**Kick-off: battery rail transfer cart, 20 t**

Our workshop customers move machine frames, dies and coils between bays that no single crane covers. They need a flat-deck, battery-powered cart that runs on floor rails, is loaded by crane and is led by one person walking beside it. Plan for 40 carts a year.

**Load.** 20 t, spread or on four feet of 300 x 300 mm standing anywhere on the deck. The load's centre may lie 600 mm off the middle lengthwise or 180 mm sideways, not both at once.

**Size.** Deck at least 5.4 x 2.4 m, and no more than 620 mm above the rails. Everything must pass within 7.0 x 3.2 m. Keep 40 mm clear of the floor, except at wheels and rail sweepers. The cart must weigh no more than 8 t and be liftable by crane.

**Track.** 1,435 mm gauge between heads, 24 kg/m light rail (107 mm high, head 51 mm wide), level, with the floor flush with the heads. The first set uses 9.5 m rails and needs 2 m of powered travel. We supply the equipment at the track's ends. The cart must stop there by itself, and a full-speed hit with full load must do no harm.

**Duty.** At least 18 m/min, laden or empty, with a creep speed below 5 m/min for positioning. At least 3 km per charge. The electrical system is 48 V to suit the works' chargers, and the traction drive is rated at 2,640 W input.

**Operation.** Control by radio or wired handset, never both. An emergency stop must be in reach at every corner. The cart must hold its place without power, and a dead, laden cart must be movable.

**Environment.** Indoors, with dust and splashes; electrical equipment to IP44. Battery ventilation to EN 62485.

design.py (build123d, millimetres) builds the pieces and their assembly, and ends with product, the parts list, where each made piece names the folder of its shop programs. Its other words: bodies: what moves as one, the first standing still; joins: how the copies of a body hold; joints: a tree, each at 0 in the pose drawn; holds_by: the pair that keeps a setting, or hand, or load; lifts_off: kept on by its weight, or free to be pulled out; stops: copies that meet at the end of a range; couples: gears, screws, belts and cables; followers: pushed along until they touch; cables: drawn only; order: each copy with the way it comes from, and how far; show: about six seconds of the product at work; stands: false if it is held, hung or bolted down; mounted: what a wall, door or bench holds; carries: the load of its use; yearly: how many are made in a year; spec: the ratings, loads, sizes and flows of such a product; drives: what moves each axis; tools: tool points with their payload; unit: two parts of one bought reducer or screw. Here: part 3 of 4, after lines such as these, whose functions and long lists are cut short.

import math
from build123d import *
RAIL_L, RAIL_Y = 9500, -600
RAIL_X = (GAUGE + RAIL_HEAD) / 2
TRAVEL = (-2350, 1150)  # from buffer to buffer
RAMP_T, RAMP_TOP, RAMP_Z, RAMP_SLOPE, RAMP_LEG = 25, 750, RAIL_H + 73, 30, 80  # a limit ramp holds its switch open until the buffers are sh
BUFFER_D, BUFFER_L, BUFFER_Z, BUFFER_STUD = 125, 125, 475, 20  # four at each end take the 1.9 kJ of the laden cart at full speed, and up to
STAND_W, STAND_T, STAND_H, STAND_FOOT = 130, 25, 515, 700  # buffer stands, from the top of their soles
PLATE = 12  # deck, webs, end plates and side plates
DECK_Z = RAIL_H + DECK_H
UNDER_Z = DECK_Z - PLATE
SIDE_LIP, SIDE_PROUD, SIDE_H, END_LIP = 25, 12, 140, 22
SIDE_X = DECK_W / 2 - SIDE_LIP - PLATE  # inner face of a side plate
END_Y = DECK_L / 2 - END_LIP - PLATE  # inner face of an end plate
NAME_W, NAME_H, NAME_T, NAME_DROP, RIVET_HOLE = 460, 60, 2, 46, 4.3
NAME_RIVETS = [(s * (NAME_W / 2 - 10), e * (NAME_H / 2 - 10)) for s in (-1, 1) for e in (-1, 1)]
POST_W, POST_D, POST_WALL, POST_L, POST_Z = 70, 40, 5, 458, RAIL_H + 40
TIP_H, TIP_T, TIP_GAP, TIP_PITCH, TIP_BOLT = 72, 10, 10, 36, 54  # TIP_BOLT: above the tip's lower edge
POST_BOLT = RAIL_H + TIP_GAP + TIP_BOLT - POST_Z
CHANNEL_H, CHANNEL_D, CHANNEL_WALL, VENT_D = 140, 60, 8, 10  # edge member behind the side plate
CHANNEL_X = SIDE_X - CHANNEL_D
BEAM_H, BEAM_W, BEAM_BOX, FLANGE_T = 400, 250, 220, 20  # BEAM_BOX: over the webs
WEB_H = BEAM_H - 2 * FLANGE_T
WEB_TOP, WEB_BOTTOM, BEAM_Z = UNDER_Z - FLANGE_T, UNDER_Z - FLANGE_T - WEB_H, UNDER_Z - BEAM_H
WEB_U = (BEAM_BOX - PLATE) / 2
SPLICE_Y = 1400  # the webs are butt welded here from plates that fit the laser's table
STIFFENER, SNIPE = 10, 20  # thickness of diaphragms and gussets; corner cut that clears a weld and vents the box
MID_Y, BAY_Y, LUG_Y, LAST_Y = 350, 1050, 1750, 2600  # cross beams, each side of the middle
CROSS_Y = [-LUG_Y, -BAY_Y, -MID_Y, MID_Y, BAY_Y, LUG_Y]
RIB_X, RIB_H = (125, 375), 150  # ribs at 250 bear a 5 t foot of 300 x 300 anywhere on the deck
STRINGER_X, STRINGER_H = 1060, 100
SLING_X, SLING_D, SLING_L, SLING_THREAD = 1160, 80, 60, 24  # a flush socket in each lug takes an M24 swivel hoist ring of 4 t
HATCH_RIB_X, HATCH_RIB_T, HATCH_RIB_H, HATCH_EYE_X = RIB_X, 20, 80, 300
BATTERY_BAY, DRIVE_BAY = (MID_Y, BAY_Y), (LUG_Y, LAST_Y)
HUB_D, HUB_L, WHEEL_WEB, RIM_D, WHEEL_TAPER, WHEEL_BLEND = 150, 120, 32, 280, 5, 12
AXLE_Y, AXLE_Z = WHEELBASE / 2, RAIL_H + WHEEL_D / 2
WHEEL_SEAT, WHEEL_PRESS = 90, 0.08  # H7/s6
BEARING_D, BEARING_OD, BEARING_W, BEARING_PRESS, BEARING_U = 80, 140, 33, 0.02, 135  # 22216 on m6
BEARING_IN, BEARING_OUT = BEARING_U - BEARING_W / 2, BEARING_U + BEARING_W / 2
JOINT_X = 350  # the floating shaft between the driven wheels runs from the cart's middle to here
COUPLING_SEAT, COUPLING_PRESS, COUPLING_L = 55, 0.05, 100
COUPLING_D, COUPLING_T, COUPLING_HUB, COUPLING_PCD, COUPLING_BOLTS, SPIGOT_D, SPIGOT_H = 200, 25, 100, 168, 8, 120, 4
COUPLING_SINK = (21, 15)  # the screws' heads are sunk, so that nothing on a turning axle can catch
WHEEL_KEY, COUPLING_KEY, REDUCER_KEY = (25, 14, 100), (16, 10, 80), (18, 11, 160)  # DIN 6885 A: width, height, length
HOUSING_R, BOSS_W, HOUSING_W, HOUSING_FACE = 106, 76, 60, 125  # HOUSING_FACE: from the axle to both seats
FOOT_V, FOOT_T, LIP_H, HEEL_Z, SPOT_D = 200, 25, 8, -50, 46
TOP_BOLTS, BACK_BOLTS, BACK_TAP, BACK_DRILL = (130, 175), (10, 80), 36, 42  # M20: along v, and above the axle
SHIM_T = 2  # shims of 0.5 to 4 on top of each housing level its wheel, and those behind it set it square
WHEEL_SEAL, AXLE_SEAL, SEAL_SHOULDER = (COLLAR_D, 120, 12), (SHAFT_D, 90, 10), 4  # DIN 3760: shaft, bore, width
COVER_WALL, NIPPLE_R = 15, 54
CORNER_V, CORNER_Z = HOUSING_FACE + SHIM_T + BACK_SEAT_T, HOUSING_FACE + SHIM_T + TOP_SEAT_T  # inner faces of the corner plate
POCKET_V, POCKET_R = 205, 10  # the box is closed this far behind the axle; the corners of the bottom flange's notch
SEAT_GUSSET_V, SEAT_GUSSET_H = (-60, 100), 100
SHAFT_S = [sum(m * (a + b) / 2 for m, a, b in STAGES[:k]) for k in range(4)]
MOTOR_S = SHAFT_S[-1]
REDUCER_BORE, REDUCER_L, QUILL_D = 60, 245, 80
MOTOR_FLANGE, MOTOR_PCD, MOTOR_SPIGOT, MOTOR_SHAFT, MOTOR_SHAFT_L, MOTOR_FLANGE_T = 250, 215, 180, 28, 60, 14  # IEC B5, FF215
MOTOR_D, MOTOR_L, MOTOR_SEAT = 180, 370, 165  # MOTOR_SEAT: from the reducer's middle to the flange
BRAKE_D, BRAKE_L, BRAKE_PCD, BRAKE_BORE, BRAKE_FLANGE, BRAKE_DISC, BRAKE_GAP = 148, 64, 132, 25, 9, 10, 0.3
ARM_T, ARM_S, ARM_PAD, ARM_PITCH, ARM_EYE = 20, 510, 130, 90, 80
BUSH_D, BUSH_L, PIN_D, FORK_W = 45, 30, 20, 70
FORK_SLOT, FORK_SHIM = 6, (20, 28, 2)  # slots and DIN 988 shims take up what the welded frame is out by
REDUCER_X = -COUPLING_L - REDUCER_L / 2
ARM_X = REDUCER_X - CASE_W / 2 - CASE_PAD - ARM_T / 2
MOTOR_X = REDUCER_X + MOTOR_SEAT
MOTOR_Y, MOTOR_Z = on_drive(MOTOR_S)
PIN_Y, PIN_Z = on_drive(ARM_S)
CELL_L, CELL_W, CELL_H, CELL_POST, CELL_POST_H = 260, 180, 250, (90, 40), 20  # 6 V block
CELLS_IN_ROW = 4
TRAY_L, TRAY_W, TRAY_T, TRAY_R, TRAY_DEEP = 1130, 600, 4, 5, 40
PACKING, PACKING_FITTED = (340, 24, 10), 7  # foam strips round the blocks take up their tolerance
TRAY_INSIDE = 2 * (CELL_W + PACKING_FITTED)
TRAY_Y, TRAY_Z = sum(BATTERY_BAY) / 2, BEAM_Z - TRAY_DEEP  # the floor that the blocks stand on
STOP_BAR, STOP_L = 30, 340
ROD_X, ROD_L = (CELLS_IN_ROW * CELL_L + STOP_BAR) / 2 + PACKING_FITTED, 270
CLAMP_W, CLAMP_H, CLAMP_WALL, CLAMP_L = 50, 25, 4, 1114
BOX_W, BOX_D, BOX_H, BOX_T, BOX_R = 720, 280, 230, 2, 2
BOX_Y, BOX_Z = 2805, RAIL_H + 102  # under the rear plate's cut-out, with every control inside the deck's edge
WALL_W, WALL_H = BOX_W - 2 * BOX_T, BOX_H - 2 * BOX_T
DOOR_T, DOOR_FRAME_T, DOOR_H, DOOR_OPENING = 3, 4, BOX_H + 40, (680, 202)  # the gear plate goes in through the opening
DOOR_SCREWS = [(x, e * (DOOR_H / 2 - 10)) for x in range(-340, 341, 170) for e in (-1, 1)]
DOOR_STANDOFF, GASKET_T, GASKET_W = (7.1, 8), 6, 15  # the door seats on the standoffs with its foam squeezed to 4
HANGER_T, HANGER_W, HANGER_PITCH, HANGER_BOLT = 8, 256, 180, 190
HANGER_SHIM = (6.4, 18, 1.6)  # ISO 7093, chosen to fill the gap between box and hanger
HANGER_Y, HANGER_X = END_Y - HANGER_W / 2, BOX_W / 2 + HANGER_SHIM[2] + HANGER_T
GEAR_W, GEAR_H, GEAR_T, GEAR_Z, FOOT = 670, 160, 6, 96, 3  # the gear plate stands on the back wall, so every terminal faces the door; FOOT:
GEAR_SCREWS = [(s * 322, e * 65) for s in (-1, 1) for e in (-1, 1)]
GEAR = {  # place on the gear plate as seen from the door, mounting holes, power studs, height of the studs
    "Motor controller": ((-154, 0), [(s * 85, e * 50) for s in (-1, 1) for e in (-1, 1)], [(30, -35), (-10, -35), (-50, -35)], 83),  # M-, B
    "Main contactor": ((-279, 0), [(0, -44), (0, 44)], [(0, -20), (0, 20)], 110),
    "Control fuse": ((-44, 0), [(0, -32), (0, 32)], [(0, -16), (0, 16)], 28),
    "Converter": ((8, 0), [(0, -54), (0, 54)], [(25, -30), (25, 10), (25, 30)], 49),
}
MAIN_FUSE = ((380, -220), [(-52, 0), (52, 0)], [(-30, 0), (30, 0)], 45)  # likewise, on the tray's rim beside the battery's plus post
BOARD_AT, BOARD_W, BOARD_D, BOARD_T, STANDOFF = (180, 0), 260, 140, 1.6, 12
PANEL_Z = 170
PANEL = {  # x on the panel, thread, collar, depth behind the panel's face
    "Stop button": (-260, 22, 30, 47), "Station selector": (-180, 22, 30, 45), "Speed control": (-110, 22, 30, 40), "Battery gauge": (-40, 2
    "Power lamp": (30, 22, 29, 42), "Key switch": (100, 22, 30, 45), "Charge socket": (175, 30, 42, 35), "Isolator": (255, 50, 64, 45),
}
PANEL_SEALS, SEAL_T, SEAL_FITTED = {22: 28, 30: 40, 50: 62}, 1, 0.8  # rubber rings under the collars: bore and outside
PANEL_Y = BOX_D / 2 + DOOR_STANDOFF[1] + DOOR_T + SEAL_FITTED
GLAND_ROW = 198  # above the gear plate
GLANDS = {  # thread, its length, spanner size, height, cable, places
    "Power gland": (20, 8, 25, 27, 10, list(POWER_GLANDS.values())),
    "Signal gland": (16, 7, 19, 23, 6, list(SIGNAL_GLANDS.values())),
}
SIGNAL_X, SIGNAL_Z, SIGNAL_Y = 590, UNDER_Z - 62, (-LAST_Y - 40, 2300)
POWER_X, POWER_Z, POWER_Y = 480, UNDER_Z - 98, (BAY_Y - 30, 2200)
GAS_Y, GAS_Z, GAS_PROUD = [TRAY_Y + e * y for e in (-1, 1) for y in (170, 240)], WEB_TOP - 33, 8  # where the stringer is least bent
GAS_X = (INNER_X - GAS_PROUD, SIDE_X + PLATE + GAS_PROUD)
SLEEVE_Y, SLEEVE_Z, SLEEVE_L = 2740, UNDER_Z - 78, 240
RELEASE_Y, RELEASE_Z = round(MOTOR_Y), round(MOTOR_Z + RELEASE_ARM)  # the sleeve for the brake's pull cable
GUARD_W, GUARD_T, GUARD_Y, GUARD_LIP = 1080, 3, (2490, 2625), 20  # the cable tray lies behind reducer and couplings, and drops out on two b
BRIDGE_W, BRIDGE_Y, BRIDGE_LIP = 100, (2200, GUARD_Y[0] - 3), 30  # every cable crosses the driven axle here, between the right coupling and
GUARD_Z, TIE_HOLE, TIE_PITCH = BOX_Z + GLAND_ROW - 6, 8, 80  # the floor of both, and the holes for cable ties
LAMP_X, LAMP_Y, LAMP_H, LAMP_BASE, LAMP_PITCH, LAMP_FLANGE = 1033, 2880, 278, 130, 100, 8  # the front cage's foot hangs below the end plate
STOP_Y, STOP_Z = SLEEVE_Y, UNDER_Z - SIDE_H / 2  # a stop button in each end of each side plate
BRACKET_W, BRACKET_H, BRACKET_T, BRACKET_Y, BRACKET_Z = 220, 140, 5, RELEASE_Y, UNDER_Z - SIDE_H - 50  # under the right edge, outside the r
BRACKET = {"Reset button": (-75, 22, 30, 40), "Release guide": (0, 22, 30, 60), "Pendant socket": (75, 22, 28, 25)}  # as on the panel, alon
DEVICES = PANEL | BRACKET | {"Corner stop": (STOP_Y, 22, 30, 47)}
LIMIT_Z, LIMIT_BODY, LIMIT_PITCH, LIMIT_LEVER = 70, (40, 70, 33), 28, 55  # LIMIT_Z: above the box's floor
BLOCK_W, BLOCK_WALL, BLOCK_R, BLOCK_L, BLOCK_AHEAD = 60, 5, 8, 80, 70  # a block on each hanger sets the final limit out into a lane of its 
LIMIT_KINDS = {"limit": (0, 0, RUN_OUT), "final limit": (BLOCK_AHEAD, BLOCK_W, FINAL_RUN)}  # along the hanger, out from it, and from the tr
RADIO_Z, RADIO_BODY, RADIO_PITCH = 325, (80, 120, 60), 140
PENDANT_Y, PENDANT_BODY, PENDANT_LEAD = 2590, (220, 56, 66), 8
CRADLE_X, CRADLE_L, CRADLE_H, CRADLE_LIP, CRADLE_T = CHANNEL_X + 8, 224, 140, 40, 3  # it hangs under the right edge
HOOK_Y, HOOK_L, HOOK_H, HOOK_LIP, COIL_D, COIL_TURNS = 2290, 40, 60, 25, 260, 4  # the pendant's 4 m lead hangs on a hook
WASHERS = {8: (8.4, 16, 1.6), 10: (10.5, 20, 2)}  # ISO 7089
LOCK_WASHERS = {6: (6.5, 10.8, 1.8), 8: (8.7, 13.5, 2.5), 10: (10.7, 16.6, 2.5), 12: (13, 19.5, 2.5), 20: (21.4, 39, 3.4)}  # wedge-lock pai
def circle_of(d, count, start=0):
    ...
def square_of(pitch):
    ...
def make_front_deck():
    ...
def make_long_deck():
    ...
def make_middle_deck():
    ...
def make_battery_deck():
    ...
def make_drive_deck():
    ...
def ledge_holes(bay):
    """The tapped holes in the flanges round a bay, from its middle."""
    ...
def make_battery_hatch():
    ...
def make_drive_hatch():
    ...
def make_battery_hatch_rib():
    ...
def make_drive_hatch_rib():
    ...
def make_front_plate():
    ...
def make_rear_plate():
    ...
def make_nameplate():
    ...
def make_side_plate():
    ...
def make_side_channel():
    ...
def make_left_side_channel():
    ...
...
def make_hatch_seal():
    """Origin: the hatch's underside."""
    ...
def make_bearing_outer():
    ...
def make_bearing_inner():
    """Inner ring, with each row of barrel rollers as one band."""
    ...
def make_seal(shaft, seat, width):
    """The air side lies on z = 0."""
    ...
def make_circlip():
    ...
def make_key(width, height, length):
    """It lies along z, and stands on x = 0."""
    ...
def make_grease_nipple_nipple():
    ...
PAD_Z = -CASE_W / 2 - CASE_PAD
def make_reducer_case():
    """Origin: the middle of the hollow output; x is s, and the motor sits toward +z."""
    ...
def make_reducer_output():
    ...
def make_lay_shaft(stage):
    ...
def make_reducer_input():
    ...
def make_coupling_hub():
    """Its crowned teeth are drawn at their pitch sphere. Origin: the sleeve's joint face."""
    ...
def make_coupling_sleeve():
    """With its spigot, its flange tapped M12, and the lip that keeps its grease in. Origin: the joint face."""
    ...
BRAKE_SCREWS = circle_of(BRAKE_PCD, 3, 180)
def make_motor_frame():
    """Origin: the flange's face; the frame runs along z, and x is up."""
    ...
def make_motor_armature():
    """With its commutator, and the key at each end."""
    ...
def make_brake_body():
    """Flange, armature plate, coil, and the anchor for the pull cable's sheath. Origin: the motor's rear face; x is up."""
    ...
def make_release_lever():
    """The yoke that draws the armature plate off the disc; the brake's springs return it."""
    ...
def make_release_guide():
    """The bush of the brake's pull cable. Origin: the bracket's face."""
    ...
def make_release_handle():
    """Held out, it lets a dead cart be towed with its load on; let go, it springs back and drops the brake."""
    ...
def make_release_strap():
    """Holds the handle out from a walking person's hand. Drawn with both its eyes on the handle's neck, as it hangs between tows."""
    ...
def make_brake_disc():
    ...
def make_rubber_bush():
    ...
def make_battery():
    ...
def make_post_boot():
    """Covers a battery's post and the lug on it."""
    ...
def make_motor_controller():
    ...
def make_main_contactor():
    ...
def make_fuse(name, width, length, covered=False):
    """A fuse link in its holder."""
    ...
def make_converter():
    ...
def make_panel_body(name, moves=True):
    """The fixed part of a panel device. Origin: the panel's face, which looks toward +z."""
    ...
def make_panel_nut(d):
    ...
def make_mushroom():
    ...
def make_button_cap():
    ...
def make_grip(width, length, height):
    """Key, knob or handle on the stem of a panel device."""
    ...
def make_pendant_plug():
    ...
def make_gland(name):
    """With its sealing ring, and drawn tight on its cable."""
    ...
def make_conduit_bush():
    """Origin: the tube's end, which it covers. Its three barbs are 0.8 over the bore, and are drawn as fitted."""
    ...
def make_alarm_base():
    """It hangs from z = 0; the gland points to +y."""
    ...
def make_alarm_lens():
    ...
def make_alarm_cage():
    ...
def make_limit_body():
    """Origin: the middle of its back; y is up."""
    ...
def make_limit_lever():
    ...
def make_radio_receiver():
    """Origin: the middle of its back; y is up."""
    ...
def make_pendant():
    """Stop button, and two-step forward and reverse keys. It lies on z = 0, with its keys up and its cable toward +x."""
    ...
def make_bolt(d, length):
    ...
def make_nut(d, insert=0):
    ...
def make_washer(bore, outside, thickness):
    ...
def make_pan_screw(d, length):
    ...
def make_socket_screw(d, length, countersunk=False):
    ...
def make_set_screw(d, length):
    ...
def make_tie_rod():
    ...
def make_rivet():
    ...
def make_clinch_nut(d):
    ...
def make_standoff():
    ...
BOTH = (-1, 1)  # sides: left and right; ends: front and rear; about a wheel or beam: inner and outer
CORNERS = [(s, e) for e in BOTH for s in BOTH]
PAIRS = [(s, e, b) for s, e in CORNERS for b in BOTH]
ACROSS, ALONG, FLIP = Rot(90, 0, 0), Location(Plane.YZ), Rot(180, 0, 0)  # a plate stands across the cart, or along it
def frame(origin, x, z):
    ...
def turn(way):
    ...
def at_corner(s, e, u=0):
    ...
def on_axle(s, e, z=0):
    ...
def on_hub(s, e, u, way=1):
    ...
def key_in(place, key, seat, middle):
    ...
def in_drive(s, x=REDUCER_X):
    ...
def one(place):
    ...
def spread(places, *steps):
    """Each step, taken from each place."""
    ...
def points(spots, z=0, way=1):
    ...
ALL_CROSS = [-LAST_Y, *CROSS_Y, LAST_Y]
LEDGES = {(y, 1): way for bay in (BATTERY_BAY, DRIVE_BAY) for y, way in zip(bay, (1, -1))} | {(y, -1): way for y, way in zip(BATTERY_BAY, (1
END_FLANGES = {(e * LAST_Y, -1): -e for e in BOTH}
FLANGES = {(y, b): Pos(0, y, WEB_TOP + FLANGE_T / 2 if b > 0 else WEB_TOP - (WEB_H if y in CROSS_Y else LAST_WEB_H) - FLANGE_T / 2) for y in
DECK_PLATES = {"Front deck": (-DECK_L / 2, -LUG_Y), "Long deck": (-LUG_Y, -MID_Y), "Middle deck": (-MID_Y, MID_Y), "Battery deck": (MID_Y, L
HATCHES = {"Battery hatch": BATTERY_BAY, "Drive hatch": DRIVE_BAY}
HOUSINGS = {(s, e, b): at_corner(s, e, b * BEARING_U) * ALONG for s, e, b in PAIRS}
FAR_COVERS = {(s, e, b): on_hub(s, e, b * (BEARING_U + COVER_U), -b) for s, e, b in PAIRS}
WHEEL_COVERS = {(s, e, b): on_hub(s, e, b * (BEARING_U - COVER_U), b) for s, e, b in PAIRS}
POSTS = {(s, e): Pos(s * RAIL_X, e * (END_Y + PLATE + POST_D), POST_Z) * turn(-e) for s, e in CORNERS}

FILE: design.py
TIPS = {key: post * Pos(0, 0, POST_BOLT - TIP_BOLT) * ACROSS for key, post in POSTS.items()}
TIP_HOLES = [(s * TIP_PITCH / 2, TIP_BOLT) for s in BOTH]
NAMEPLATE = one(Pos(0, -END_Y - PLATE, UNDER_Z - NAME_DROP) * ACROSS)
REDUCER = one(frame((REDUCER_X, AXLE_Y, AXLE_Z), (0, MOTOR_Y - AXLE_Y, MOTOR_Z - AXLE_Z), (1, 0, 0)))
MOTOR, BRAKE = one(in_drive(MOTOR_S, MOTOR_X)), one(in_drive(MOTOR_S, MOTOR_X + MOTOR_L))
FORK_X = (BUSH_L + PLATE) / 2 + FORK_SHIM[2]
TRAY = one(Pos(0, TRAY_Y, TRAY_Z))
CELL_X = [(k - (CELLS_IN_ROW - 1) / 2) * CELL_L for k in range(CELLS_IN_ROW)]
RODS = [(s * ROD_X, 0) for s in BOTH]
PACKING_Z = STOP_BAR - PACKING[1] / 2
GUARD = one(Pos(0, GUARD_Y[0], GUARD_Z))
BOX = one(Pos(0, BOX_Y, BOX_Z))
HANGERS = {(s,): Pos(s * (HANGER_X - HANGER_T / 2), HANGER_Y, BOX_Z) * turn(s) * ALONG for s in BOTH}
LIMITS = {(s, kind): HANGERS[s, ] * Pos(ahead, LIMIT_Z, HANGER_T / 2 + out) for kind, (ahead, out, run) in LIMIT_KINDS.items() for s in BOTH}
LAMP_PADS = {(s,): Pos(s * LAMP_X, -s * LAMP_Y, UNDER_Z) * turn(s) for s in BOTH}
LAMPS = spread(LAMP_PADS, Pos(0, 0, -PLATE))
JOINTS = {(s, 1): on_axle(s, 1, JOINT_X * (s > 0)) for s in BOTH}  # where the floating shaft meets each driven wheel's axle
RECESSES = {key: joint * FLIP for key, joint in JOINTS.items()}
BLIND = {key: place for key, place in FAR_COVERS.items() if key[1:] != (1, -1)}
PIERCED = {key: place for key, place in FAR_COVERS.items() if key not in BLIND}
TOP_SHIMS = spread(HOUSINGS, frame((0, HOUSING_FACE, 0), (1, 0, 0), (0, 1, 0)))
BACK_SHIMS = spread(HOUSINGS, frame((-HOUSING_FACE, 0, 0), (0, 1, 0), (-1, 0, 0)))
END_WEBS = {(s, e, b): at_corner(s, e, b * WEB_U) * ALONG for s, e, b in PAIRS}
SOCKET_TOPS = {(s, e * LUG_Y): Pos(s * SLING_X, e * LUG_Y, DECK_Z) for s, e in CORNERS}
STANDS = {(s, e, b): Pos(s * (RAIL_X + b * BEAM_BOX / 2), TRAVEL[e > 0] + e * (END_Y + PLATE + BUFFER_L), 0) * turn(e) for s, e, b in PAIRS}
CELLS = {(e, x): Pos(x, TRAY_Y + e * CELL_W / 2, TRAY_Z) * turn(e) for e in BOTH for x in CELL_X}
WALL_Y = BOX_Y - BOX_D / 2
GEAR_PLATE = one(frame((0, WALL_Y + BOX_T, BOX_Z + GEAR_Z), (-1, 0, 0), (0, 1, 0)))
GLAND_PLACES = {name: {("wall", x): frame((x, WALL_Y, BOX_Z + GLAND_ROW), (1, 0, 0), (0, -1, 0)) for x in places} for name, (*sizes, places) in GLANDS.items()}
STOP_GLANDS = {("channel", s, e): Pos(s * CHANNEL_X, e * STOP_Y, STOP_Z) * turn(-s) * ALONG for s, e in CORNERS}
SIDE_BRACKET = one(Pos(CHANNEL_X, BRACKET_Y, BRACKET_Z) * ALONG)
FACES = {  # the underside of each device's collar
    **{name: one(frame((x, BOX_Y + PANEL_Y, BOX_Z + PANEL_Z), (1, 0, 0), (0, 1, 0))) for name, (x, *sizes) in PANEL.items()},
    **{name: one(SIDE_BRACKET[()] * Pos(x, 0, SEAL_FITTED)) for name, (x, *sizes) in BRACKET.items()},
    "Corner stop": {(s, e): Pos(s * (SIDE_X + PLATE + SEAL_FITTED), e * STOP_Y, STOP_Z) * turn(s) * ALONG for s, e in CORNERS},
}
CRADLE = one(Pos(CRADLE_X, PENDANT_Y, UNDER_Z - CHANNEL_H - CRADLE_H) * Rot(0, 0, -90))
HOOK = one(Pos(CRADLE_X, HOOK_Y, UNDER_Z - CHANNEL_H - HOOK_H) * Rot(0, 0, -90))
DOOR_FRAME = spread(BOX, Pos(0, BOX_D / 2, WALL_H / 2) * ACROSS)
DOOR = spread(DOOR_FRAME, Pos(0, 0, -DOOR_STANDOFF[1]))
ROLLER_X = HANGER_X + LIMIT_BODY[2] + 11
TUBES = {  # middle and length
    ("Signal conduit",): (Pos(SIGNAL_X, sum(SIGNAL_Y) / 2, SIGNAL_Z) * ACROSS, SIGNAL_Y[1] - SIGNAL_Y[0]),
    ("Power conduit",): (Pos(POWER_X, sum(POWER_Y) / 2, POWER_Z) * ACROSS, POWER_Y[1] - POWER_Y[0]),
    **{("Cable sleeve", s, e, "end"): (Pos(s * RAIL_X, e * SLEEVE_Y, SLEEVE_Z) * ALONG, SLEEVE_L) for s, e in CORNERS},
    ("Cable sleeve", 1, 1, "brake"): (Pos(RAIL_X, RELEASE_Y, RELEASE_Z) * ALONG, SLEEVE_L),
}
MOVING = {"Stop mushroom": "Stop button", "Selector knob": "Station selector", "Speed knob": "Speed control", "Reset cap": "Reset button", "Key": "Key switch",
          "Isolator handle": "Isolator", "Pendant plug": "Pendant socket", "Release handle": "Release guide", "Corner mushroom": "Corner stop"}

LOCKED = {  # bolts on wedge-lock washers: their thread, and where the washers lie
    "Top bolt": (20, spread(HOUSINGS, *[frame((v, HOUSING_FACE - FOOT_T, 0), (1, 0, 0), (0, -1, 0)) for v in TOP_BOLTS])),
    "Back bolt": (20, spread(HOUSINGS, *[frame((-CORNER_V - PLATE, z, 0), (0, 1, 0), (-1, 0, 0)) for z in BACK_BOLTS])),
    "Coupling screw": (12, spread(RECESSES, *points(COUPLING_HOLES, COUPLING_T - COUPLING_SINK[1]))),
    "Motor bolt": (12, spread(MOTOR, *points(circle_of(MOTOR_PCD, 4, 45), MOTOR_FLANGE_T))),
    "Arm bolt": (12, spread(REDUCER, *points([(MOTOR_S + x, y) for x, y in square_of(ARM_PITCH)], PAD_Z - ARM_T, -1))),
    "Tray bolt": (10, spread(TRAY, *points(ledge_holes(BATTERY_BAY), TRAY_DEEP - TRAY_T, -1))),
    "Cable tray bolt": (10, spread(GUARD, *points(GUARD_BOLTS, -GUARD_T, -1))),
    "Alarm bolt": (8, spread(LAMPS, *points(square_of(LAMP_PITCH), -LAMP_FLANGE, -1))),
    "Brake screw": (6, spread(BRAKE, *points(BRAKE_SCREWS, BRAKE_L))),
    "Hanger bolt": (6, spread(HANGERS, *points(HANGER_BOLTS, HANGER_T / 2))),
    "Gear plate bolt": (6, spread(GEAR_PLATE, *points(GEAR_SCREWS, GEAR_T))),
}

PLACES = {  # each piece's copies, by side, end and so on
    "Rail": {(s,): Pos(s * RAIL_X, RAIL_Y, 0) for s in BOTH},
    "Limit ramp": {(s, kind): Pos(s * (ROLLER_X + out), HANGER_Y + end + s * (ahead - run + RAMP_TOP / 2), 0) * ALONG
                   for kind, (ahead, out, run) in LIMIT_KINDS.items() for s, end in zip(BOTH, TRAVEL)},
    "Buffer sole": spread(STANDS, Pos(0, (STAND_T + STAND_FOOT) / 2, 0)),
    "Buffer plate": spread(STANDS, Pos(0, STAND_T / 2, STAND_T) * ACROSS),
    "Buffer gusset": spread(STANDS, Pos(0, STAND_T, STAND_T) * ALONG),
    "Buffer": spread(STANDS, Pos(0, 0, BUFFER_Z) * ACROSS),
    **{name: one(Pos(0, sum(span) / 2, DECK_Z - PLATE / 2)) for name, span in (DECK_PLATES | HATCHES).items()},
    **{f"{name} rib": {(s, x): Pos(s * x, sum(bay) / 2, UNDER_Z - HATCH_RIB_H / 2) * ACROSS for s in BOTH for x in HATCH_RIB_X} for name, bay in HATCHES.items()},
    "Hatch screw": {(name, x, y): Pos(x, y + sum(bay) / 2, DECK_Z) for name, bay in HATCHES.items() for x, y in ledge_holes(bay)},
    "Hatch plug": {(name, s): Pos(s * HATCH_EYE_X, sum(bay) / 2, DECK_Z) for name, bay in HATCHES.items() for s in BOTH},
    "Hatch seal": one(Pos(0, TRAY_Y, UNDER_Z)),
    "Lifting socket": SOCKET_TOPS,
    "Socket plug": SOCKET_TOPS,
    "Front plate": one(Pos(0, -END_Y - PLATE / 2, UNDER_Z) * ACROSS),
    "Rear plate": one(Pos(0, END_Y + PLATE / 2, UNDER_Z) * ACROSS),
    "Nameplate": NAMEPLATE,
    "Rivet": spread(NAMEPLATE, *points(NAME_RIVETS, NAME_T)),
    "Side plate": {(s,): Pos(s * (SIDE_X + PLATE / 2), 0, UNDER_Z - SIDE_H / 2) * ACROSS for s in BOTH},
    **{name: {(s,): frame((s * CHANNEL_X, 0, UNDER_Z - CHANNEL_H / 2), (0, 0, 1), (0, s, 0))} for name, s in (("Side channel", 1), ("Left side channel", -1))},
    "Vent tube": {(s, y): Pos(s * sum(GAS_X) / 2, y, GAS_Z) * ALONG for s in BOTH for y in GAS_Y},
    "Sweeper post": POSTS,
    "Sweeper tip": TIPS,
    "Tip washer": spread(TIPS, *points(TIP_HOLES, TIP_T)),
    "Tip bolt": spread(TIPS, *points(TIP_HOLES, TIP_T + WASHERS[8][2])),
    "Tip nut": spread(TIPS, *points(TIP_HOLES, -POST_WALL, -1)),
    "Top flange": {(s,): Pos(s * RAIL_X, 0, WEB_TOP + FLANGE_T / 2) * ACROSS for s in BOTH},
    "Bottom flange": {(s,): Pos(s * RAIL_X, 0, WEB_BOTTOM - FLANGE_T / 2) * Rot(0, 0, 90) for s in BOTH},
    "Middle web": {(s, b): Pos(s * (RAIL_X + b * WEB_U), 0, WEB_TOP - WEB_H / 2) * ALONG for s in BOTH for b in BOTH},
    "End web": {key: place for key, place in END_WEBS.items() if key[:2] != (1, 1)},
    "Brake web": {key: place for key, place in END_WEBS.items() if key[:2] == (1, 1)},
    "Diaphragm": {(s, y): Pos(s * RAIL_X, y, WEB_TOP) * ACROSS for s in BOTH for y in (*CROSS_Y, *[e * (AXLE_Y - POCKET_V - STIFFENER) for e in BOTH])},
    "End diaphragm": {(s, e): Pos(s * RAIL_X, e * LAST_Y, WEB_TOP) * ACROSS for s, e in CORNERS},
    "Corner plate": {(s, e): at_corner(s, e) for s, e in CORNERS},
    "Seat gusset": {(s, e, b, v): Pos(s * (RAIL_X + b * BEAM_BOX / 2), e * (AXLE_Y + v), AXLE_Z + CORNER_Z + PLATE) * turn(s * b) * ACROSS for s, e, b in PAIRS for v in SEAT_GUSSET_V},
    "Top seat": spread(TOP_SHIMS, Pos(0, 0, SHIM_T)),
    "Back seat": spread(BACK_SHIMS, Pos(0, 0, SHIM_T)),
    "Top shim": TOP_SHIMS,
    "Back shim": BACK_SHIMS,
    "Cross flange": {key: place for key, place in FLANGES.items() if key not in LEDGES | END_FLANGES},
    "Tapped flange": {key: FLANGES[key] * turn(way) for key, way in LEDGES.items()},
    "End cross flange": {key: FLANGES[key] * turn(way) for key, way in END_FLANGES.items()},
    "Cross web": {(y,): Pos(0, y, WEB_TOP) * ACROSS for y in CROSS_Y},
    "End cross web": {(e * LAST_Y,): Pos(0, e * LAST_Y, WEB_TOP) * ACROSS for e in BOTH},
    "Deck rib": {(a, b, s * x): Pos(s * x, (a + b) / 2, UNDER_Z) * ALONG for a, b in zip(CROSS_Y, CROSS_Y[1:]) if (a, b) != BATTERY_BAY for s in BOTH for x in RIB_X},
    "Long rib": {(-LAST_Y, -LUG_Y, s * x): Pos(s * x, -sum(DRIVE_BAY) / 2, UNDER_Z) * ALONG for s in BOTH for x in RIB_X},
    **{name: {(s, e * y): Pos(0, e * y, UNDER_Z) * turn(s) * ACROSS for s, e in CORNERS for y in stations}
       for name, stations in {"Outrigger": (MID_Y, BAY_Y), "Lifting lug": (LUG_Y,), "End outrigger": (LAST_Y,)}.items()},
    "Stringer": {(s,): Pos(s * STRINGER_X, 0, UNDER_Z - STRINGER_H / 2) * ACROSS for s in BOTH},
    **{name: {key[1:]: place for key, (place, length) in TUBES.items() if key[0] == name} for name, *side in TUBES},
    "Conduit bush": {(*key, way): place * Rot(90 - 90 * way, 0, 0) * Pos(0, 0, length / 2) for key, (place, length) in TUBES.items() for way in BOTH},
    "Cable tray": GUARD,
    "Tray post": spread(GUARD, *points(GUARD_BOLTS)),
    "Cable bridge": one(Pos(BRIDGE_X, sum(BRIDGE_Y) / 2, GUARD_Z)),
    "Wheel": {(s, e): on_hub(s, e, 0) for s, e in CORNERS},
    "Stub axle": {(s, -1): on_axle(s, -1) for s in BOTH},
    "Drive half axle": {(-1, 1): on_axle(-1, 1)},
    **{name: {(1, 1): on_axle(1, 1)} for name in ("Half axle", "Floating shaft")},
    **{name: JOINTS for name in ("Coupling hub", "Coupling sleeve")},
    "Recess coupling": RECESSES,
    "Wheel key": {(s, e): key_in(on_axle(s, e), WHEEL_KEY, WHEEL_SEAT, RAIL_X) for s, e in CORNERS},
    "Coupling key": {(*key, b): key_in(joint, COUPLING_KEY, COUPLING_SEAT, b * KEY_MIDDLE) for key, joint in JOINTS.items() for b in BOTH},
    "Reducer key": {(-1, 1): key_in(on_axle(-1, 1), REDUCER_KEY, REDUCER_BORE, -REDUCER_X)},
    "Spacer": {(s, e): on_hub(s, e, HUB_L / 2) for s, e in CORNERS},
    **{name: {(s, e, b): on_hub(s, e, b * BEARING_U) for s, e, b in PAIRS} for name in ("Bearing inner ring", "Bearing outer ring")},
    "Circlip": {(s, e, b): on_hub(s, e, b * BEARING_OUT, b) for s, e, b in PAIRS},
    "Locating ring": {(s, e, b): on_hub(s, e, BEARING_U + b * BEARING_W / 2, b) for s, e, b in PAIRS},
    "Bearing housing": HOUSINGS,
    "Wheel cover": WHEEL_COVERS,
    "Blind cover": BLIND,
    "Axle cover": PIERCED,
    "Wheel seal": spread(WHEEL_COVERS, Pos(0, 0, SEAL_SHOULDER)),
    "Axle seal": spread(PIERCED, Pos(0, 0, SEAL_SHOULDER)),
    "Grease nipple": {key: place * Pos(NIPPLE_R * (key in PIERCED), 0, 0) * FLIP for key, place in FAR_COVERS.items()},
    "Cover bolt": spread(FAR_COVERS, *points(COVER_BOLTS, 0, -1)),
    **{name: spread(seats, Pos(0, 0, LOCK_WASHERS[d][2])) for name, (d, seats) in LOCKED.items()},
    **{f"Lock washer M{size}": {(name, *key): seat for name, (d, seats) in LOCKED.items() if d == size for key, seat in seats.items()} for size in LOCK_WASHERS},
    "Reducer case": REDUCER,
    **{name: one(in_drive(s)) for name, s in zip(("Reducer output", "Slow lay shaft", "Fast lay shaft", "Reducer input"), SHAFT_S)},
    "Motor frame": MOTOR,
    "Motor armature": MOTOR,
    "Brake body": BRAKE,
    "Brake disc": BRAKE,
    "Release lever": BRAKE,
    "Torque arm": spread(REDUCER, Pos(MOTOR_S, 0, PAD_Z - ARM_T / 2)),
    "Rubber bush": one(in_drive(ARM_S, ARM_X)),
    "Arm fork": {(b,): Pos(ARM_X + b * FORK_X, PIN_Y, PIN_Z) * ALONG for b in BOTH},
    "Arm shim": {(b,): in_drive(ARM_S, ARM_X + b * BUSH_L / 2) * Rot(90 - 90 * b, 0, 0) for b in BOTH},
    "Arm pin": one(in_drive(ARM_S, ARM_X - FORK_X - PLATE / 2) * FLIP),
    "Arm nut": one(in_drive(ARM_S, ARM_X + FORK_X + PLATE / 2)),
    "Battery tray": TRAY,
    "Tray stop": spread(TRAY, *points(RODS)),
    "Battery packing": {
        **{("Battery tray", (), e, k): TRAY[()] * turn(e) * Pos(k * (PACKING[0] + 2), TRAY_INSIDE / 2, PACKING_Z) * ACROSS for e in BOTH for k in (-1, 0, 1)},
        **{("Tray stop", (k,)): TRAY[()] * turn(-s) * Pos(STOP_BAR / 2 - ROD_X, 0, PACKING_Z) * ALONG for k, s in enumerate(BOTH)}},
    "Main fuse": spread(TRAY, Pos(*MAIN_FUSE[0], TRAY_DEEP)),
    "Fuse nut": spread(TRAY, *points(FUSE_FEET, TRAY_DEEP - TRAY_T, -1)),
    "Fuse screw": spread(TRAY, *points(FUSE_FEET, TRAY_DEEP + FOOT)),
    "Battery": CELLS,
    "Post boot": spread(CELLS, *points([(s * CELL_POST[0], CELL_POST[1]) for s in BOTH], CELL_H)),
    "Battery clamp": one(frame((0, TRAY_Y, TRAY_Z + CELL_H), (0, 1, 0), (1, 0, 0))),
    "Tie rod": spread(TRAY, *points(RODS, ROD_L + 5)),
    "Rod washer": spread(TRAY, *points(RODS, CELL_H + CLAMP_WALL)),
    "Rod nut": spread(TRAY, *points(RODS, CELL_H + CLAMP_WALL + WASHERS[10][2])),
    "Box hanger": HANGERS,
    "Hanger shim": spread(HANGERS, *points(HANGER_BOLTS, -HANGER_T / 2, -1)),
    "Hanger nut": spread(HANGERS, *points(HANGER_BOLTS, -HANGER_T / 2 - HANGER_SHIM[2] - BOX_T, -1)),
    "Box shell": BOX,
    "Gland wall": spread(BOX, Pos(0, (BOX_T - BOX_D) / 2, 0) * ACROSS),
    "Box roof": spread(BOX, Pos(0, 0, WALL_H)),
    "Door frame": DOOR_FRAME,
    "Door standoff": spread(DOOR_FRAME, *points(DOOR_SCREWS, 0, -1)),
    "Control panel": DOOR,
    "Door gasket": DOOR,
    "Door screw": spread(DOOR, *points(DOOR_SCREWS, -DOOR_T, -1)),
    "Gear plate": GEAR_PLATE,
    "Wall nut": spread(GEAR_PLATE, *points(GEAR_SCREWS, -BOX_T, -1)),
    **{name: spread(GEAR_PLATE, Pos(*GEAR[name][0], GEAR_T)) for name in GEAR},
    "Gear screw": spread(GEAR_PLATE, *points(GEAR_FEET, GEAR_T + FOOT)),
    "Standoff": spread(GEAR_PLATE, *points(BOARD_FEET, GEAR_T)),
    "Relay board": spread(GEAR_PLATE, Pos(*BOARD_AT, GEAR_T + STANDOFF)),
    "Board screw": spread(GEAR_PLATE, *points(BOARD_FEET, GEAR_T + STANDOFF + BOARD_T)),
    **{name: FACES[MOVING.get(name, name)] for name in (*DEVICES, *MOVING)},
    **{f"Panel seal M{d}": {(name, *key): face * Pos(0, 0, -SEAL_FITTED) for name in DEVICES if DEVICES[name][1] == d for key, face in FACES[name].items()} for d in PANEL_SEALS},
    **{f"Panel nut M{d}": {(name,): FACES[name][()] * Pos(0, 0, -SEAL_FITTED - wall) for row, wall in ((PANEL, DOOR_T), (BRACKET, BRACKET_T)) for name in row if row[name][1] == d}
       for d in PANEL_SEALS},
    "Power gland": GLAND_PLACES["Power gland"],
    "Signal gland": GLAND_PLACES["Signal gland"] | STOP_GLANDS,
    **{f"{name} nut": spread(places, Pos(0, 0, -BOX_T)) for name, places in GLAND_PLACES.items()},
    "Limit switch": LIMITS,
    "Limit lever": LIMITS,
    "Limit screw": spread(LIMITS, *points(LIMIT_HOLES, LIMIT_BODY[2])),
    "Switch block": {(s,): LIMITS[s, "final limit"] * Pos(0, 0, -BLOCK_W / 2) for s in BOTH},
    "Radio receiver": one(HANGERS[(-1,)] * Pos(0, RADIO_Z, HANGER_T / 2)),
    "Radio screw": spread(one(HANGERS[(-1,)]), *points(RADIO_SCREWS, HANGER_T / 2 + FOOT)),
    "Lamp pad": LAMP_PADS,
    **{name: LAMPS for name in ("Alarm base", "Alarm lens", "Alarm cage")},
    "Side bracket": SIDE_BRACKET,
    "Release strap": FACES["Release guide"],
    "Pendant cradle": CRADLE,
    "Cradle end": spread(CRADLE, *[Pos(s * (CRADLE_L + CRADLE_T) / 2, 0, 0) * ALONG for s in BOTH]),
    "Lead hook": HOOK,
    "Pendant": spread(CRADLE, Pos(0, CRADLE_W / 2, 0)),
}


def copies(name, piece):
    return [place * piece for place in PLACES[name].values()]


if __name__ == "__main__":
    assembly = Compound(children=[
        *copies("Rail", make_rail()),  # Rail
        *copies("Limit ramp", make_limit_ramp()),  # Limit ramp
        *copies("Buffer sole", make_buffer_sole()),  # Buffer sole
        *copies("Buffer plate", make_buffer_plate()),  # Buffer plate
        *copies("Buffer gusset", make_buffer_gusset()),  # Buffer gusset
        *copies("Buffer", make_buffer()),  # Buffer
        *copies("Front deck", make_front_deck()),  # Front deck
        *copies("Long deck", make_long_deck()),  # Long deck
        *copies("Middle deck", make_middle_deck()),  # Middle deck
        *copies("Battery deck", make_battery_deck()),  # Battery deck
        *copies("Drive deck", make_drive_deck()),  # Drive deck
        *copies("Battery hatch", make_battery_hatch()),  # Battery hatch
        *copies("Drive hatch", make_drive_hatch()),  # Drive hatch
        *copies("Battery hatch rib", make_battery_hatch_rib()),  # Battery hatch rib
        *copies("Drive hatch rib", make_drive_hatch_rib()),  # Drive hatch rib
        *copies("Hatch screw", make_socket_screw(10, 25, countersunk=True)),  # Hatch screw
        *copies("Hatch plug", make_set_screw(12, PLATE)),  # Hatch plug
        *copies("Hatch seal", make_hatch_seal()),  # Hatch seal
        *copies("Lifting socket", make_lifting_socket()),  # Lifting socket
        *copies("Socket plug", make_set_screw(SLING_THREAD, 20)),  # Socket plug
        *copies("Front plate", make_front_plate()),  # Front plate
        *copies("Rear plate", make_rear_plate()),  # Rear plate
        *copies("Nameplate", make_nameplate()),  # Nameplate
        *copies("Rivet", make_rivet()),  # Rivet
        *copies("Side plate", make_side_plate()),  # Side plate
        *copies("Side channel", make_side_channel()),  # Side channel
        *copies("Left side channel", make_left_side_channel()),  # Left side channel
        *copies("Vent tube", make_vent_tube()),  # Vent tube
        *copies("Sweeper post", make_sweeper_post()),  # Sweeper post
        *copies("Sweeper tip", make_sweeper_tip()),  # Sweeper tip
        *copies("Tip washer", make_washer(*WASHERS[8])),  # Tip washer
        *copies("Tip bolt", make_bolt(8, 30)),  # Tip bolt
        *copies("Tip nut", make_nut(8, 2.4)),  # Tip nut
        *copies("Top flange", make_top_flange()),  # Top flange
        *copies("Bottom flange", make_bottom_flange()),  # Bottom flange
        *copies("Middle web", make_middle_web()),  # Middle web
        *copies("End web", make_end_web()),  # End web
        *copies("Brake web", make_brake_web()),  # Brake web
        *copies("Diaphragm", make_diaphragm()),  # Diaphragm
        *copies("End diaphragm", make_end_diaphragm()),  # End diaphragm
        *copies("Corner plate", make_corner_plate()),  # Corner plate
        *copies("Seat gusset", make_seat_gusset()),  # Seat gusset
        *copies("Top seat", make_top_seat()),  # Top seat
        *copies("Back seat", make_back_seat()),  # Back seat
        *copies("Top shim", make_top_shim()),  # Top shim
        *copies("Back shim", make_back_shim()),  # Back shim
        *copies("Cross flange", make_cross_flange()),  # Cross flange
        *copies("Tapped flange", make_tapped_flange()),  # Tapped flange
        *copies("End cross flange", make_end_cross_flange()),  # End cross flange
        *copies("Cross web", make_cross_web()),  # Cross web
        *copies("End cross web", make_end_cross_web()),  # End cross web
        *copies("Deck rib", make_deck_rib()),  # Deck rib
        *copies("Long rib", make_long_rib()),  # Long rib
        *copies("Outrigger", make_outrigger()),  # Outrigger
        *copies("Lifting lug", make_lifting_lug()),  # Lifting lug
        *copies("End outrigger", make_end_outrigger()),  # End outrigger
        *copies("Stringer", make_stringer()),  # Stringer
        *copies("Signal conduit", make_signal_conduit()),  # Signal conduit
        *copies("Power conduit", make_power_conduit()),  # Power conduit
        *copies("Cable sleeve", make_cable_sleeve()),  # Cable sleeve
        *copies("Conduit bush", make_conduit_bush()),  # Conduit bush
        *copies("Cable tray", make_cable_tray()),  # Cable tray
        *copies("Tray post", make_tray_post()),  # Tray post
        *copies("Cable bridge", make_cable_bridge()),  # Cable bridge
        *copies("Wheel", make_wheel()),  # Wheel
        *copies("Stub axle", make_stub_axle()),  # Stub axle
        *copies("Half axle", make_half_axle()),  # Half axle
        *copies("Drive half axle", make_drive_half_axle()),  # Drive half axle
        *copies("Floating shaft", make_floating_shaft()),  # Floating shaft
        *copies("Coupling hub", make_coupling_hub()),  # Coupling hub
        *copies("Coupling sleeve", make_coupling_sleeve()),  # Coupling sleeve
        *copies("Recess coupling", make_recess_coupling()),  # Recess coupling
        *copies("Wheel key", make_key(*WHEEL_KEY)),  # Wheel key
        *copies("Coupling key", make_key(*COUPLING_KEY)),  # Coupling key
        *copies("Reducer key", make_key(*REDUCER_KEY)),  # Reducer key
        *copies("Spacer", make_spacer()),  # Spacer
        *copies("Bearing inner ring", make_bearing_inner()),  # Bearing inner ring
        *copies("Bearing outer ring", make_bearing_outer()),  # Bearing outer ring
        *copies("Circlip", make_circlip()),  # Circlip
        *copies("Locating ring", make_locating_ring()),  # Locating ring
        *copies("Bearing housing", make_bearing_housing()),  # Bearing housing
        *copies("Wheel cover", make_wheel_cover()),  # Wheel cover
        *copies("Blind cover", make_blind_cover()),  # Blind cover
        *copies("Axle cover", make_axle_cover()),  # Axle cover
        *copies("Wheel seal", make_seal(*WHEEL_SEAL)),  # Wheel seal
        *copies("Axle seal", make_seal(*AXLE_SEAL)),  # Axle seal
        *copies("Grease nipple", make_grease_nipple_nipple()),  # Grease nipple
        *copies("Cover bolt", make_bolt(10, 100)),  # Cover bolt

        *copies("Top bolt", make_bolt(20, 55)),  # Top bolt
        *copies("Back bolt", make_bolt(20, 65)),  # Back bolt
        *copies("Coupling screw", make_socket_screw(12, 30)),  # Coupling screw
        *copies("Motor bolt", make_bolt(12, 35)),  # Motor bolt
        *copies("Arm bolt", make_bolt(12, 40)),  # Arm bolt
        *copies("Tray bolt", make_bolt(10, 20)),  # Tray bolt
        *copies("Cable tray bolt", make_bolt(10, 80)),  # Cable tray bolt
        *copies("Alarm bolt", make_bolt(8, 20)),  # Alarm bolt
        *copies("Brake screw", make_socket_screw(6, 75)),  # Brake screw
        *copies("Hanger bolt", make_bolt(6, 20)),  # Hanger bolt
        *copies("Gear plate bolt", make_bolt(6, 16)),  # Gear plate bolt
        *copies("Lock washer M6", make_washer(*LOCK_WASHERS[6])),  # Lock washer M6
        *copies("Lock washer M8", make_washer(*LOCK_WASHERS[8])),  # Lock washer M8
        *copies("Lock washer M10", make_washer(*LOCK_WASHERS[10])),  # Lock washer M10
        *copies("Lock washer M12", make_washer(*LOCK_WASHERS[12])),  # Lock washer M12
        *copies("Lock washer M20", make_washer(*LOCK_WASHERS[20])),  # Lock washer M20
        *copies("Reducer case", make_reducer_case()),  # Reducer case
        *copies("Reducer output", make_reducer_output()),  # Reducer output
        *copies("Slow lay shaft", make_lay_shaft(0)),  # Slow lay shaft
        *copies("Fast lay shaft", make_lay_shaft(1)),  # Fast lay shaft
        *copies("Reducer input", make_reducer_input()),  # Reducer input
        *copies("Motor frame", make_motor_frame()),  # Motor frame
        *copies("Motor armature", make_motor_armature()),  # Motor armature
        *copies("Brake body", make_brake_body()),  # Brake body
        *copies("Brake disc", make_brake_disc()),  # Brake disc
        *copies("Release lever", make_release_lever()),  # Release lever
        *copies("Torque arm", make_torque_arm()),  # Torque arm
        *copies("Rubber bush", make_rubber_bush()),  # Rubber bush
        *copies("Arm fork", make_arm_fork()),  # Arm fork
        *copies("Arm shim", make_washer(*FORK_SHIM)),  # Arm shim
        *copies("Arm pin", make_bolt(20, 90)),  # Arm pin
        *copies("Arm nut", make_nut(20, 6)),  # Arm nut
        *copies("Battery tray", make_battery_tray()),  # Battery tray
        *copies("Tray stop", make_tray_stop()),  # Tray stop
        *copies("Battery packing", make_battery_packing()),  # Battery packing
        *copies("Main fuse", make_fuse("Main fuse", 36, 120, covered=True)),  # Main fuse
        *copies("Fuse nut", make_clinch_nut(5)),  # Fuse nut
        *copies("Fuse screw", make_pan_screw(5, 10)),  # Fuse screw
        *copies("Battery", make_battery()),  # Battery
        *copies("Post boot", make_post_boot()),  # Post boot
        *copies("Battery clamp", make_battery_clamp()),  # Battery clamp
        *copies("Tie rod", make_tie_rod()),  # Tie rod
        *copies("Rod washer", make_washer(*WASHERS[10])),  # Rod washer
        *copies("Rod nut", make_nut(10, 3)),  # Rod nut
        *copies("Box hanger", make_box_hanger()),  # Box hanger
        *copies("Hanger shim", make_washer(*HANGER_SHIM)),  # Hanger shim
        *copies("Hanger nut", make_clinch_nut(6)),  # Hanger nut
        *copies("Box shell", make_box_shell()),  # Box shell
        *copies("Gland wall", make_gland_wall()),  # Gland wall
        *copies("Box roof", make_box_roof()),  # Box roof
        *copies("Door frame", make_door_frame()),  # Door frame
        *copies("Door standoff", make_washer(5, *DOOR_STANDOFF)),  # Door standoff
        *copies("Control panel", make_control_panel()),  # Control panel
        *copies("Door gasket", make_door_gasket()),  # Door gasket
        *copies("Door screw", make_pan_screw(5, 10)),  # Door screw
        *copies("Gear plate", make_gear_plate()),  # Gear plate
        *copies("Wall nut", make_clinch_nut(6)),  # Wall nut
        *copies("Motor controller", make_motor_controller()),  # Motor controller
        *copies("Main contactor", make_main_contactor()),  # Main contactor
        *copies("Control fuse", make_fuse("Control fuse", 20, 78)),  # Control fuse
        *copies("Converter", make_converter()),  # Converter
        *copies("Gear screw", make_pan_screw(5, 8)),  # Gear screw
        *copies("Standoff", make_standoff()),  # Standoff
        *copies("Relay board", make_relay_board()),  # Relay board
        *copies("Board screw", make_pan_screw(3, 6)),  # Board screw
        *copies("Pendant socket", make_panel_body("Pendant socket")),  # Pendant socket
        *copies("Stop button", make_panel_body("Stop button")),  # Stop button
        *copies("Station selector", make_panel_body("Station selector")),  # Station selector
        *copies("Battery gauge", make_panel_body("Battery gauge", moves=False)),  # Battery gauge
        *copies("Speed control", make_panel_body("Speed control")),  # Speed control
        *copies("Power lamp", make_panel_body("Power lamp", moves=False)),  # Power lamp
        *copies("Reset button", make_panel_body("Reset button")),  # Reset button
        *copies("Key switch", make_panel_body("Key switch")),  # Key switch
        *copies("Charge socket", make_panel_body("Charge socket", moves=False)),  # Charge socket
        *copies("Isolator", make_panel_body("Isolator")),  # Isolator
        *copies("Stop mushroom", make_mushroom()),  # Stop mushroom
        *copies("Selector knob", make_grip(8, 28, 16)),  # Selector knob
        *copies("Speed knob", make_grip(22, 26, 14)),  # Speed knob
        *copies("Reset cap", make_button_cap()),  # Reset cap
        *copies("Key", make_grip(3, 24, 28)),  # Key
        *copies("Isolator handle", make_grip(16, 60, 24)),  # Isolator handle
        *copies("Pendant plug", make_pendant_plug()),  # Pendant plug
        *copies("Panel seal M22", make_washer(22, PANEL_SEALS[22], SEAL_T)),  # Panel seal M22
        *copies("Panel seal M30", make_washer(30, PANEL_SEALS[30], SEAL_T)),  # Panel seal M30
        *copies("Panel seal M50", make_washer(50, PANEL_SEALS[50], SEAL_T)),  # Panel seal M50
        *copies("Panel nut M22", make_panel_nut(22)),  # Panel nut M22
        *copies("Panel nut M30", make_panel_nut(30)),  # Panel nut M30
        *copies("Panel nut M50", make_panel_nut(50)),  # Panel nut M50
        *copies("Power gland", make_gland("Power gland")),  # Power gland
        *copies("Signal gland", make_gland("Signal gland")),  # Signal gland
        *copies("Power gland nut", make_panel_nut(20)),  # Power gland nut
        *copies("Signal gland nut", make_panel_nut(16)),  # Signal gland nut
        *copies("Switch block", make_switch_block()),  # Switch block
        *copies("Limit switch", make_limit_body()),  # Limit switch
        *copies("Limit lever", make_limit_lever()),  # Limit lever
        *copies("Limit screw", make_pan_screw(5, 40)),  # Limit screw
        *copies("Radio receiver", make_radio_receiver()),  # Radio receiver
        *copies("Radio screw", make_pan_screw(5, 10)),  # Radio screw
        *copies("Lamp pad", make_lamp_pad()),  # Lamp pad
        *copies("Alarm base", make_alarm_base()),  # Alarm base
        *copies("Alarm lens", make_alarm_lens()),  # Alarm lens
        *copies("Alarm cage", make_alarm_cage()),  # Alarm cage
        *copies("Corner stop", make_panel_body("Corner stop")),  # Corner stop
        *copies("Corner mushroom", make_mushroom()),  # Corner mushroom
        *copies("Side bracket", make_side_bracket()),  # Side bracket
        *copies("Release guide", make_release_guide()),  # Release guide
        *copies("Release handle", make_release_handle()),  # Release handle
        *copies("Release strap", make_release_strap()),  # Release strap
        *copies("Pendant cradle", make_pendant_cradle()),  # Pendant cradle
        *copies("Cradle end", make_cradle_end()),  # Cradle end
        *copies("Lead hook", make_lead_hook()),  # Lead hook
        *copies("Pendant", make_pendant()),  # Pendant
    ])


# ================================================================ product
def pick(name, *key):
    """Names of a piece's copies whose keys begin so; None stands for any."""
    return [f"{name}-{k}" for k, own in enumerate(PLACES[name], 1) if all(a is None or a == b for a, b in zip(key, own))]


def beyond(name, axis, way, middle, *key):
    """Those of pick() that lie on one side of middle, along the axis."""
    places = dict(zip(pick(name), PLACES[name].values()))
    return [copy for copy in pick(name, *key) if way * (tuple(places[copy].position)[axis] - middle) > 0]


def every(*names):
    return [copy for name in names for copy in pick(name)]


def locked(name):
    """What pick() takes for a bolt's washers, and then for the bolts."""
    return [(f"Lock washer M{LOCKED[name][0]}", name), (name,)]


def joined(first, second, how="weld"):
    return [[a, b, how] for a in first for b in second]


def deck_over(y):
    return [f"{name}-1" for name, (start, end) in DECK_PLATES.items() if start <= y <= end]


def flange_at(y, b):
    return pick("Cross flange", y, b) + pick("Tapped flange", y, b) + pick("End cross flange", y, b)


def web_at(y):
    return pick("Cross web", y) + pick("End cross web", y)


def end_web(*key):
    return pick("End web", *key) + pick("Brake web", *key)


def beam_web_at(s, y, b):
    return pick("Middle web", s, b) if abs(y) < SPLICE_Y else end_web(s, 1 if y > 0 else -1, b)


def side_channel(s):
    return pick("Side channel", s) + pick("Left side channel", s)


def outriggers(s, y=None):
    return pick("Outrigger", s, y) + pick("Lifting lug", s, y) + pick("End outrigger", s, y)


def axle(s, e):
    return pick("Stub axle", s, e) + pick("Half axle", s, e) + pick("Drive half axle", s, e)


def far_cover(s, e, b):
    return pick("Blind cover", s, e, b) + pick("Axle cover", s, e, b)


def end_plate(e):
    return every("Front plate" if e < 0 else "Rear plate")


def turning(s, e):
    names = ("Wheel", *AXLES, "Coupling hub", "Coupling sleeve", "Recess coupling", "Wheel key", "Coupling key", "Reducer key", "Spacer", "Bearing inner ring", "Circlip")
    return [copy for name in names for copy in pick(name, s, e)] + [copy for layer in locked("Coupling screw") for copy in pick(*layer, s, e)]


def all_joins():
    """MAG fillet welds throughout, stitched along ribs and stringers; deck plates, webs and flanges are butt welded, and the control box is TIG welded.

    Round the hatches the deck is welded to the flanges from below, so that the ledges stay clear.
    Down the back of each corner plate the webs have bevel welds, dressed flush, so that the back bolts' washers lie flat and a socket fits their heads.
    For the same reason the bottom flanges are welded to the corner plates from below and inside their forks. The end cross flanges are welded to the webs from above.
    """
    decks = every(*DECK_PLATES)
    joins = [[a, b, "weld"] for a, b in zip(decks, decks[1:])]
    for y in ALL_CROSS:
        joins += joined(web_at(y), flange_at(y, 1) + flange_at(y, -1)) + joined(flange_at(y, 1), deck_over(y))
        for s in BOTH:
            joins += joined(web_at(y), beam_web_at(s, y, -1)) + joined(flange_at(y, 1), pick("Top flange", s))
            joins += joined(flange_at(y, -1), pick("Bottom flange", s) if y in CROSS_Y else beam_web_at(s, y, -1))
            joins += joined(outriggers(s, y), beam_web_at(s, y, 1) + pick("Stringer", s) + side_channel(s) + deck_over(y)[:1])
    for name in ("Deck rib", "Long rib"):
        for a, b, x in PLACES[name]:
            joins += joined(pick(name, a, b, x), web_at(a) + web_at(b) + deck_over((a + b) / 2))
    for s in BOTH:
        joins += joined(pick("Top flange", s) + pick("Bottom flange", s), pick("Middle web", s) + end_web(s))
        joins += joined(pick("Top flange", s) + pick("Side plate", s), decks + every("Front plate", "Rear plate")) + joined(pick("Side plate", s), side_channel(s))
        joins += joined(pick("Stringer", s) + side_channel(s), decks)
        joins += joined(pick("Lamp pad", s), deck_over(-s * LAMP_Y)) + joined(pick("Switch block", s), pick("Box hanger", s))
        joins += joined(pick("Vent tube", s), pick("Middle web", s) + pick("Stringer", s) + pick("Side plate", s))
    for s, y in PLACES["Diaphragm"]:
        joins += joined(pick("Diaphragm", s, y), pick("Top flange", s) + beam_web_at(s, y, -1) + beam_web_at(s, y, 1))
    for s, e in CORNERS:
        joins += joined(end_web(s, e), pick("Corner plate", s, e) + pick("End diaphragm", s, e) + pick("Cable sleeve", s, e) + end_plate(e))
        joins += joined(pick("Corner plate", s, e), pick("Top seat", s, e) + pick("Back seat", s, e) + pick("Seat gusset", s, e) + pick("Bottom flange", s))
        joins += joined(pick("Sweeper post", s, e), end_plate(e))
        joins += joined(pick("Lifting socket", s, e * LUG_Y), pick("Lifting lug", s, e * LUG_Y) + deck_over(e * LUG_Y))
        joins += joined(axle(s, e), pick("Wheel", s, e) + pick("Coupling hub", s, e) + pick("Spacer", s, e) + pick("Bearing inner ring", s, e), "press")
        joins += joined(axle(s, e), pick("Circlip", s, e), "snap") + joined(pick("Axle seal", s, e), pick("Axle cover", s, e), "press")
    for s, e, b in PAIRS:
        joins += joined(end_web(s, e, b), pick("Middle web", s, b) + pick("Seat gusset", s, e, b))
        joins += joined(pick("Wheel seal", s, e, b), pick("Wheel cover", s, e, b), "press")
        joins += joined(pick("Buffer plate", s, e, b), pick("Buffer gusset", s, e, b))
        joins += joined(pick("Buffer sole", s, e, b), pick("Buffer plate", s, e, b) + pick("Buffer gusset", s, e, b))
    for e in BOTH:
        joins += joined(end_plate(e), deck_over(e * END_Y))
    for name in HATCHES:
        joins += joined(pick(name), pick(f"{name} rib"))
    joins += joined(pick("Signal conduit"), pick("Cross web") + web_at(-LAST_Y)) + joined(pick("Power conduit"), web_at(BAY_Y) + web_at(LUG_Y))
    joins += joined(pick("Arm fork"), web_at(LUG_Y)) + joined(pick("Box hanger"), every("Drive deck", "Rear plate"))
    joins += joined(every("Side bracket", "Pendant cradle", "Lead hook"), pick("Side channel", 1)) + joined(pick("Cradle end"), pick("Pendant cradle"))
    joins += joined(pick("Tray post"), pick("Cable tray")) + joined(pick("Cable bridge"), pick("Corner plate", 1, 1))
    joins += joined(pick("Tray stop"), pick("Battery tray")) + joined(every("Box shell", "Box roof"), every("Door frame", "Gland wall")) + joined(pick("Box shell"), pick("Box roof"))
    for piece, host in (("Hanger nut", "Box shell"), ("Wall nut", "Gland wall"), ("Door standoff", "Door frame"), ("Fuse nut", "Battery tray"), ("Rubber bush", "Torque arm"),
                        ("Recess coupling", "Floating shaft")):
        joins += joined(pick(piece), pick(host), "press")
    for key in CELLS:
        joins += joined(pick("Post boot", *key), pick("Battery", *key), "press")
    for key in TUBES:
        joins += joined(pick(*key), pick("Conduit bush", *key), "press")
    for host, key, *others in PLACES["Battery packing"]:
        joins += joined(pick("Battery packing", host, key, *others), pick(host, *key), "glue")
    joins += joined(pick("Door gasket"), pick("Control panel"), "glue") + joined(pick("Hatch seal"), pick("Battery hatch"), "glue")
    return joins + joined(pick("Pendant"), pick("Pendant cradle"), "rests")


def put(names, x=0, y=0, z=0):
    """They come in from so far away."""
    far = math.hypot(x, y, z)
    return {"put": names, "from": [x / far, y / far, z / far], "travel": far} if far else {"put": names}


def led_in(names, *moves):
    return {"put": names, "path": list(moves)}


def group(name, *steps):
    return {"group": name, "steps": list(steps)}


def fitted(name, *key):
    """A device, with its moving part."""
    return [copy for piece in (name, *[part for part in MOVING if MOVING[part] == name]) for copy in pick(piece, *key)]


def fittings(part, row):
    """The seals or nuts of a row of devices."""
    return [copy for name in row for copy in pick(f"Panel {part} M{row[name][1]}", name)]


SIDE_NAMES, END_NAMES = {-1: "left", 1: "right"}, {-1: "idle", 1: "driven"}


def frame_order():
    """The frame is welded upside down, so all but the lifting sockets comes from -z or from the sides. The seats go on last, in one jig that spans the finished frame."""
    groups = [group(f"cross beam {k}", put(flange_at(y, 1)), put(web_at(y), z=-100), put(flange_at(y, -1), z=-100)) for k, y in enumerate(ALL_CROSS, 1)]
    for s, side in SIDE_NAMES.items():
        groups.append(group(
            f"{side} beam", put(pick("Top flange", s)), put(pick("Middle web", s, -1), z=-100), put(end_web(s, None, -1), z=-400),
            put(pick("Diaphragm", s) + pick("End diaphragm", s), z=-400), put(pick("Middle web", s, 1), z=-400), put(end_web(s, None, 1), z=-400),
            put(pick("Bottom flange", s), z=-100), put(pick("Corner plate", s), z=-300), put(pick("Cable sleeve", s), x=s * 300),
            *[put(pick("Seat gusset", s, None, b), x=s * b * 150) for b in BOTH]))
        groups.append(group(f"{side} overhang", put(pick("Stringer", s)), put(outriggers(s), z=-150), put(side_channel(s), x=s * 150), put(pick("Side plate", s), x=s * 100)))
    groups.append(group("cradle", put(pick("Pendant cradle")), put(pick("Cradle end"), x=100)))
    first, *others = every(*DECK_PLATES)
    grid = [names for k, y in enumerate(ALL_CROSS, 1) for names in ([f"@cross beam {k}"], pick("Deck rib", y) + pick("Long rib", y)) if names]  # the ribs space the beams
    return groups + [group(
        "frame", put([first]), *[put([plate], y=100) for plate in others], *[put(names, y=200) for names in grid], put(pick("Arm fork"), x=-1100),
        put(pick("Signal conduit"), y=-5400), put(pick("Power conduit"), y=2000),
        *[put([f"@{side} {part}"], x=s * 800) for part in ("beam", "overhang") for s, side in SIDE_NAMES.items()],
        *[put(end_plate(e), y=e * 100) for e in BOTH], *[put(pick("Sweeper post", None, e), y=e * 100) for e in BOTH],
        *[put(pick("Vent tube", s), x=s * 750) for s in BOTH], put(pick("Lifting socket"), z=100),
        put(every("Box hanger", "Lamp pad", "Side bracket", "Lead hook", "Cable bridge"), z=-500), put(pick("Switch block"), z=-150), put(["@cradle"], z=-200),
        put(pick("Top seat"), z=-250), put(pick("Back seat"), z=-250))]


def wheel_order(s, e):
    """A wheel on its axle, in its two housings."""
    name, groups = f"{END_NAMES[e]} {SIDE_NAMES[s]}", []
    steps = [put(axle(s, e)), put(pick("Wheel key", s, e), z=40), put(pick("Wheel", s, e), x=s * 250), put(pick("Spacer", s, e), x=s * 150)]
    for b, place in ((1, "outer"), (-1, "inner")):
        out = s * b * (200 if b > 0 else 750)
        rings = [pick("Locating ring", s, e, way) if b > 0 else [] for way in BOTH]
        groups.append(group(f"{name} {place} wheel cover", put(pick("Wheel cover", s, e, b)), put(pick("Wheel seal", s, e, b), x=s * b * 50)))
        groups.append(group(f"{name} {place} cover", put(far_cover(s, e, b)), put(pick("Grease nipple", s, e, b), x=s * b * 30),
                            *[put([seal], x=s * 50) for seal in pick("Axle seal", s, e, b)]))
        layers = [[f"@{name} {place} wheel cover"], pick("Bearing housing", s, e, b), rings[0], pick("Bearing inner ring", s, e, b) + pick("Bearing outer ring", s, e, b),
                  pick("Circlip", s, e, b), rings[1], [f"@{name} {place} cover"], pick("Cover bolt", s, e, b)]
        steps += [put(layer, x=out) for layer in layers if layer]
    if pick("Reducer key", s, e):
        steps += [put(pick("Reducer key"), z=40), put(every("Reducer case", "Reducer output", "Slow lay shaft", "Fast lay shaft", "Reducer input"), x=400)]
    if (s, e) in JOINTS:
        steps += [put(pick("Coupling key", s, e, 1), z=40), put(pick("Coupling hub", s, e) + pick("Coupling sleeve", s, e), x=-s * 150)]
    return groups + [group(f"{name} wheel", *steps)]
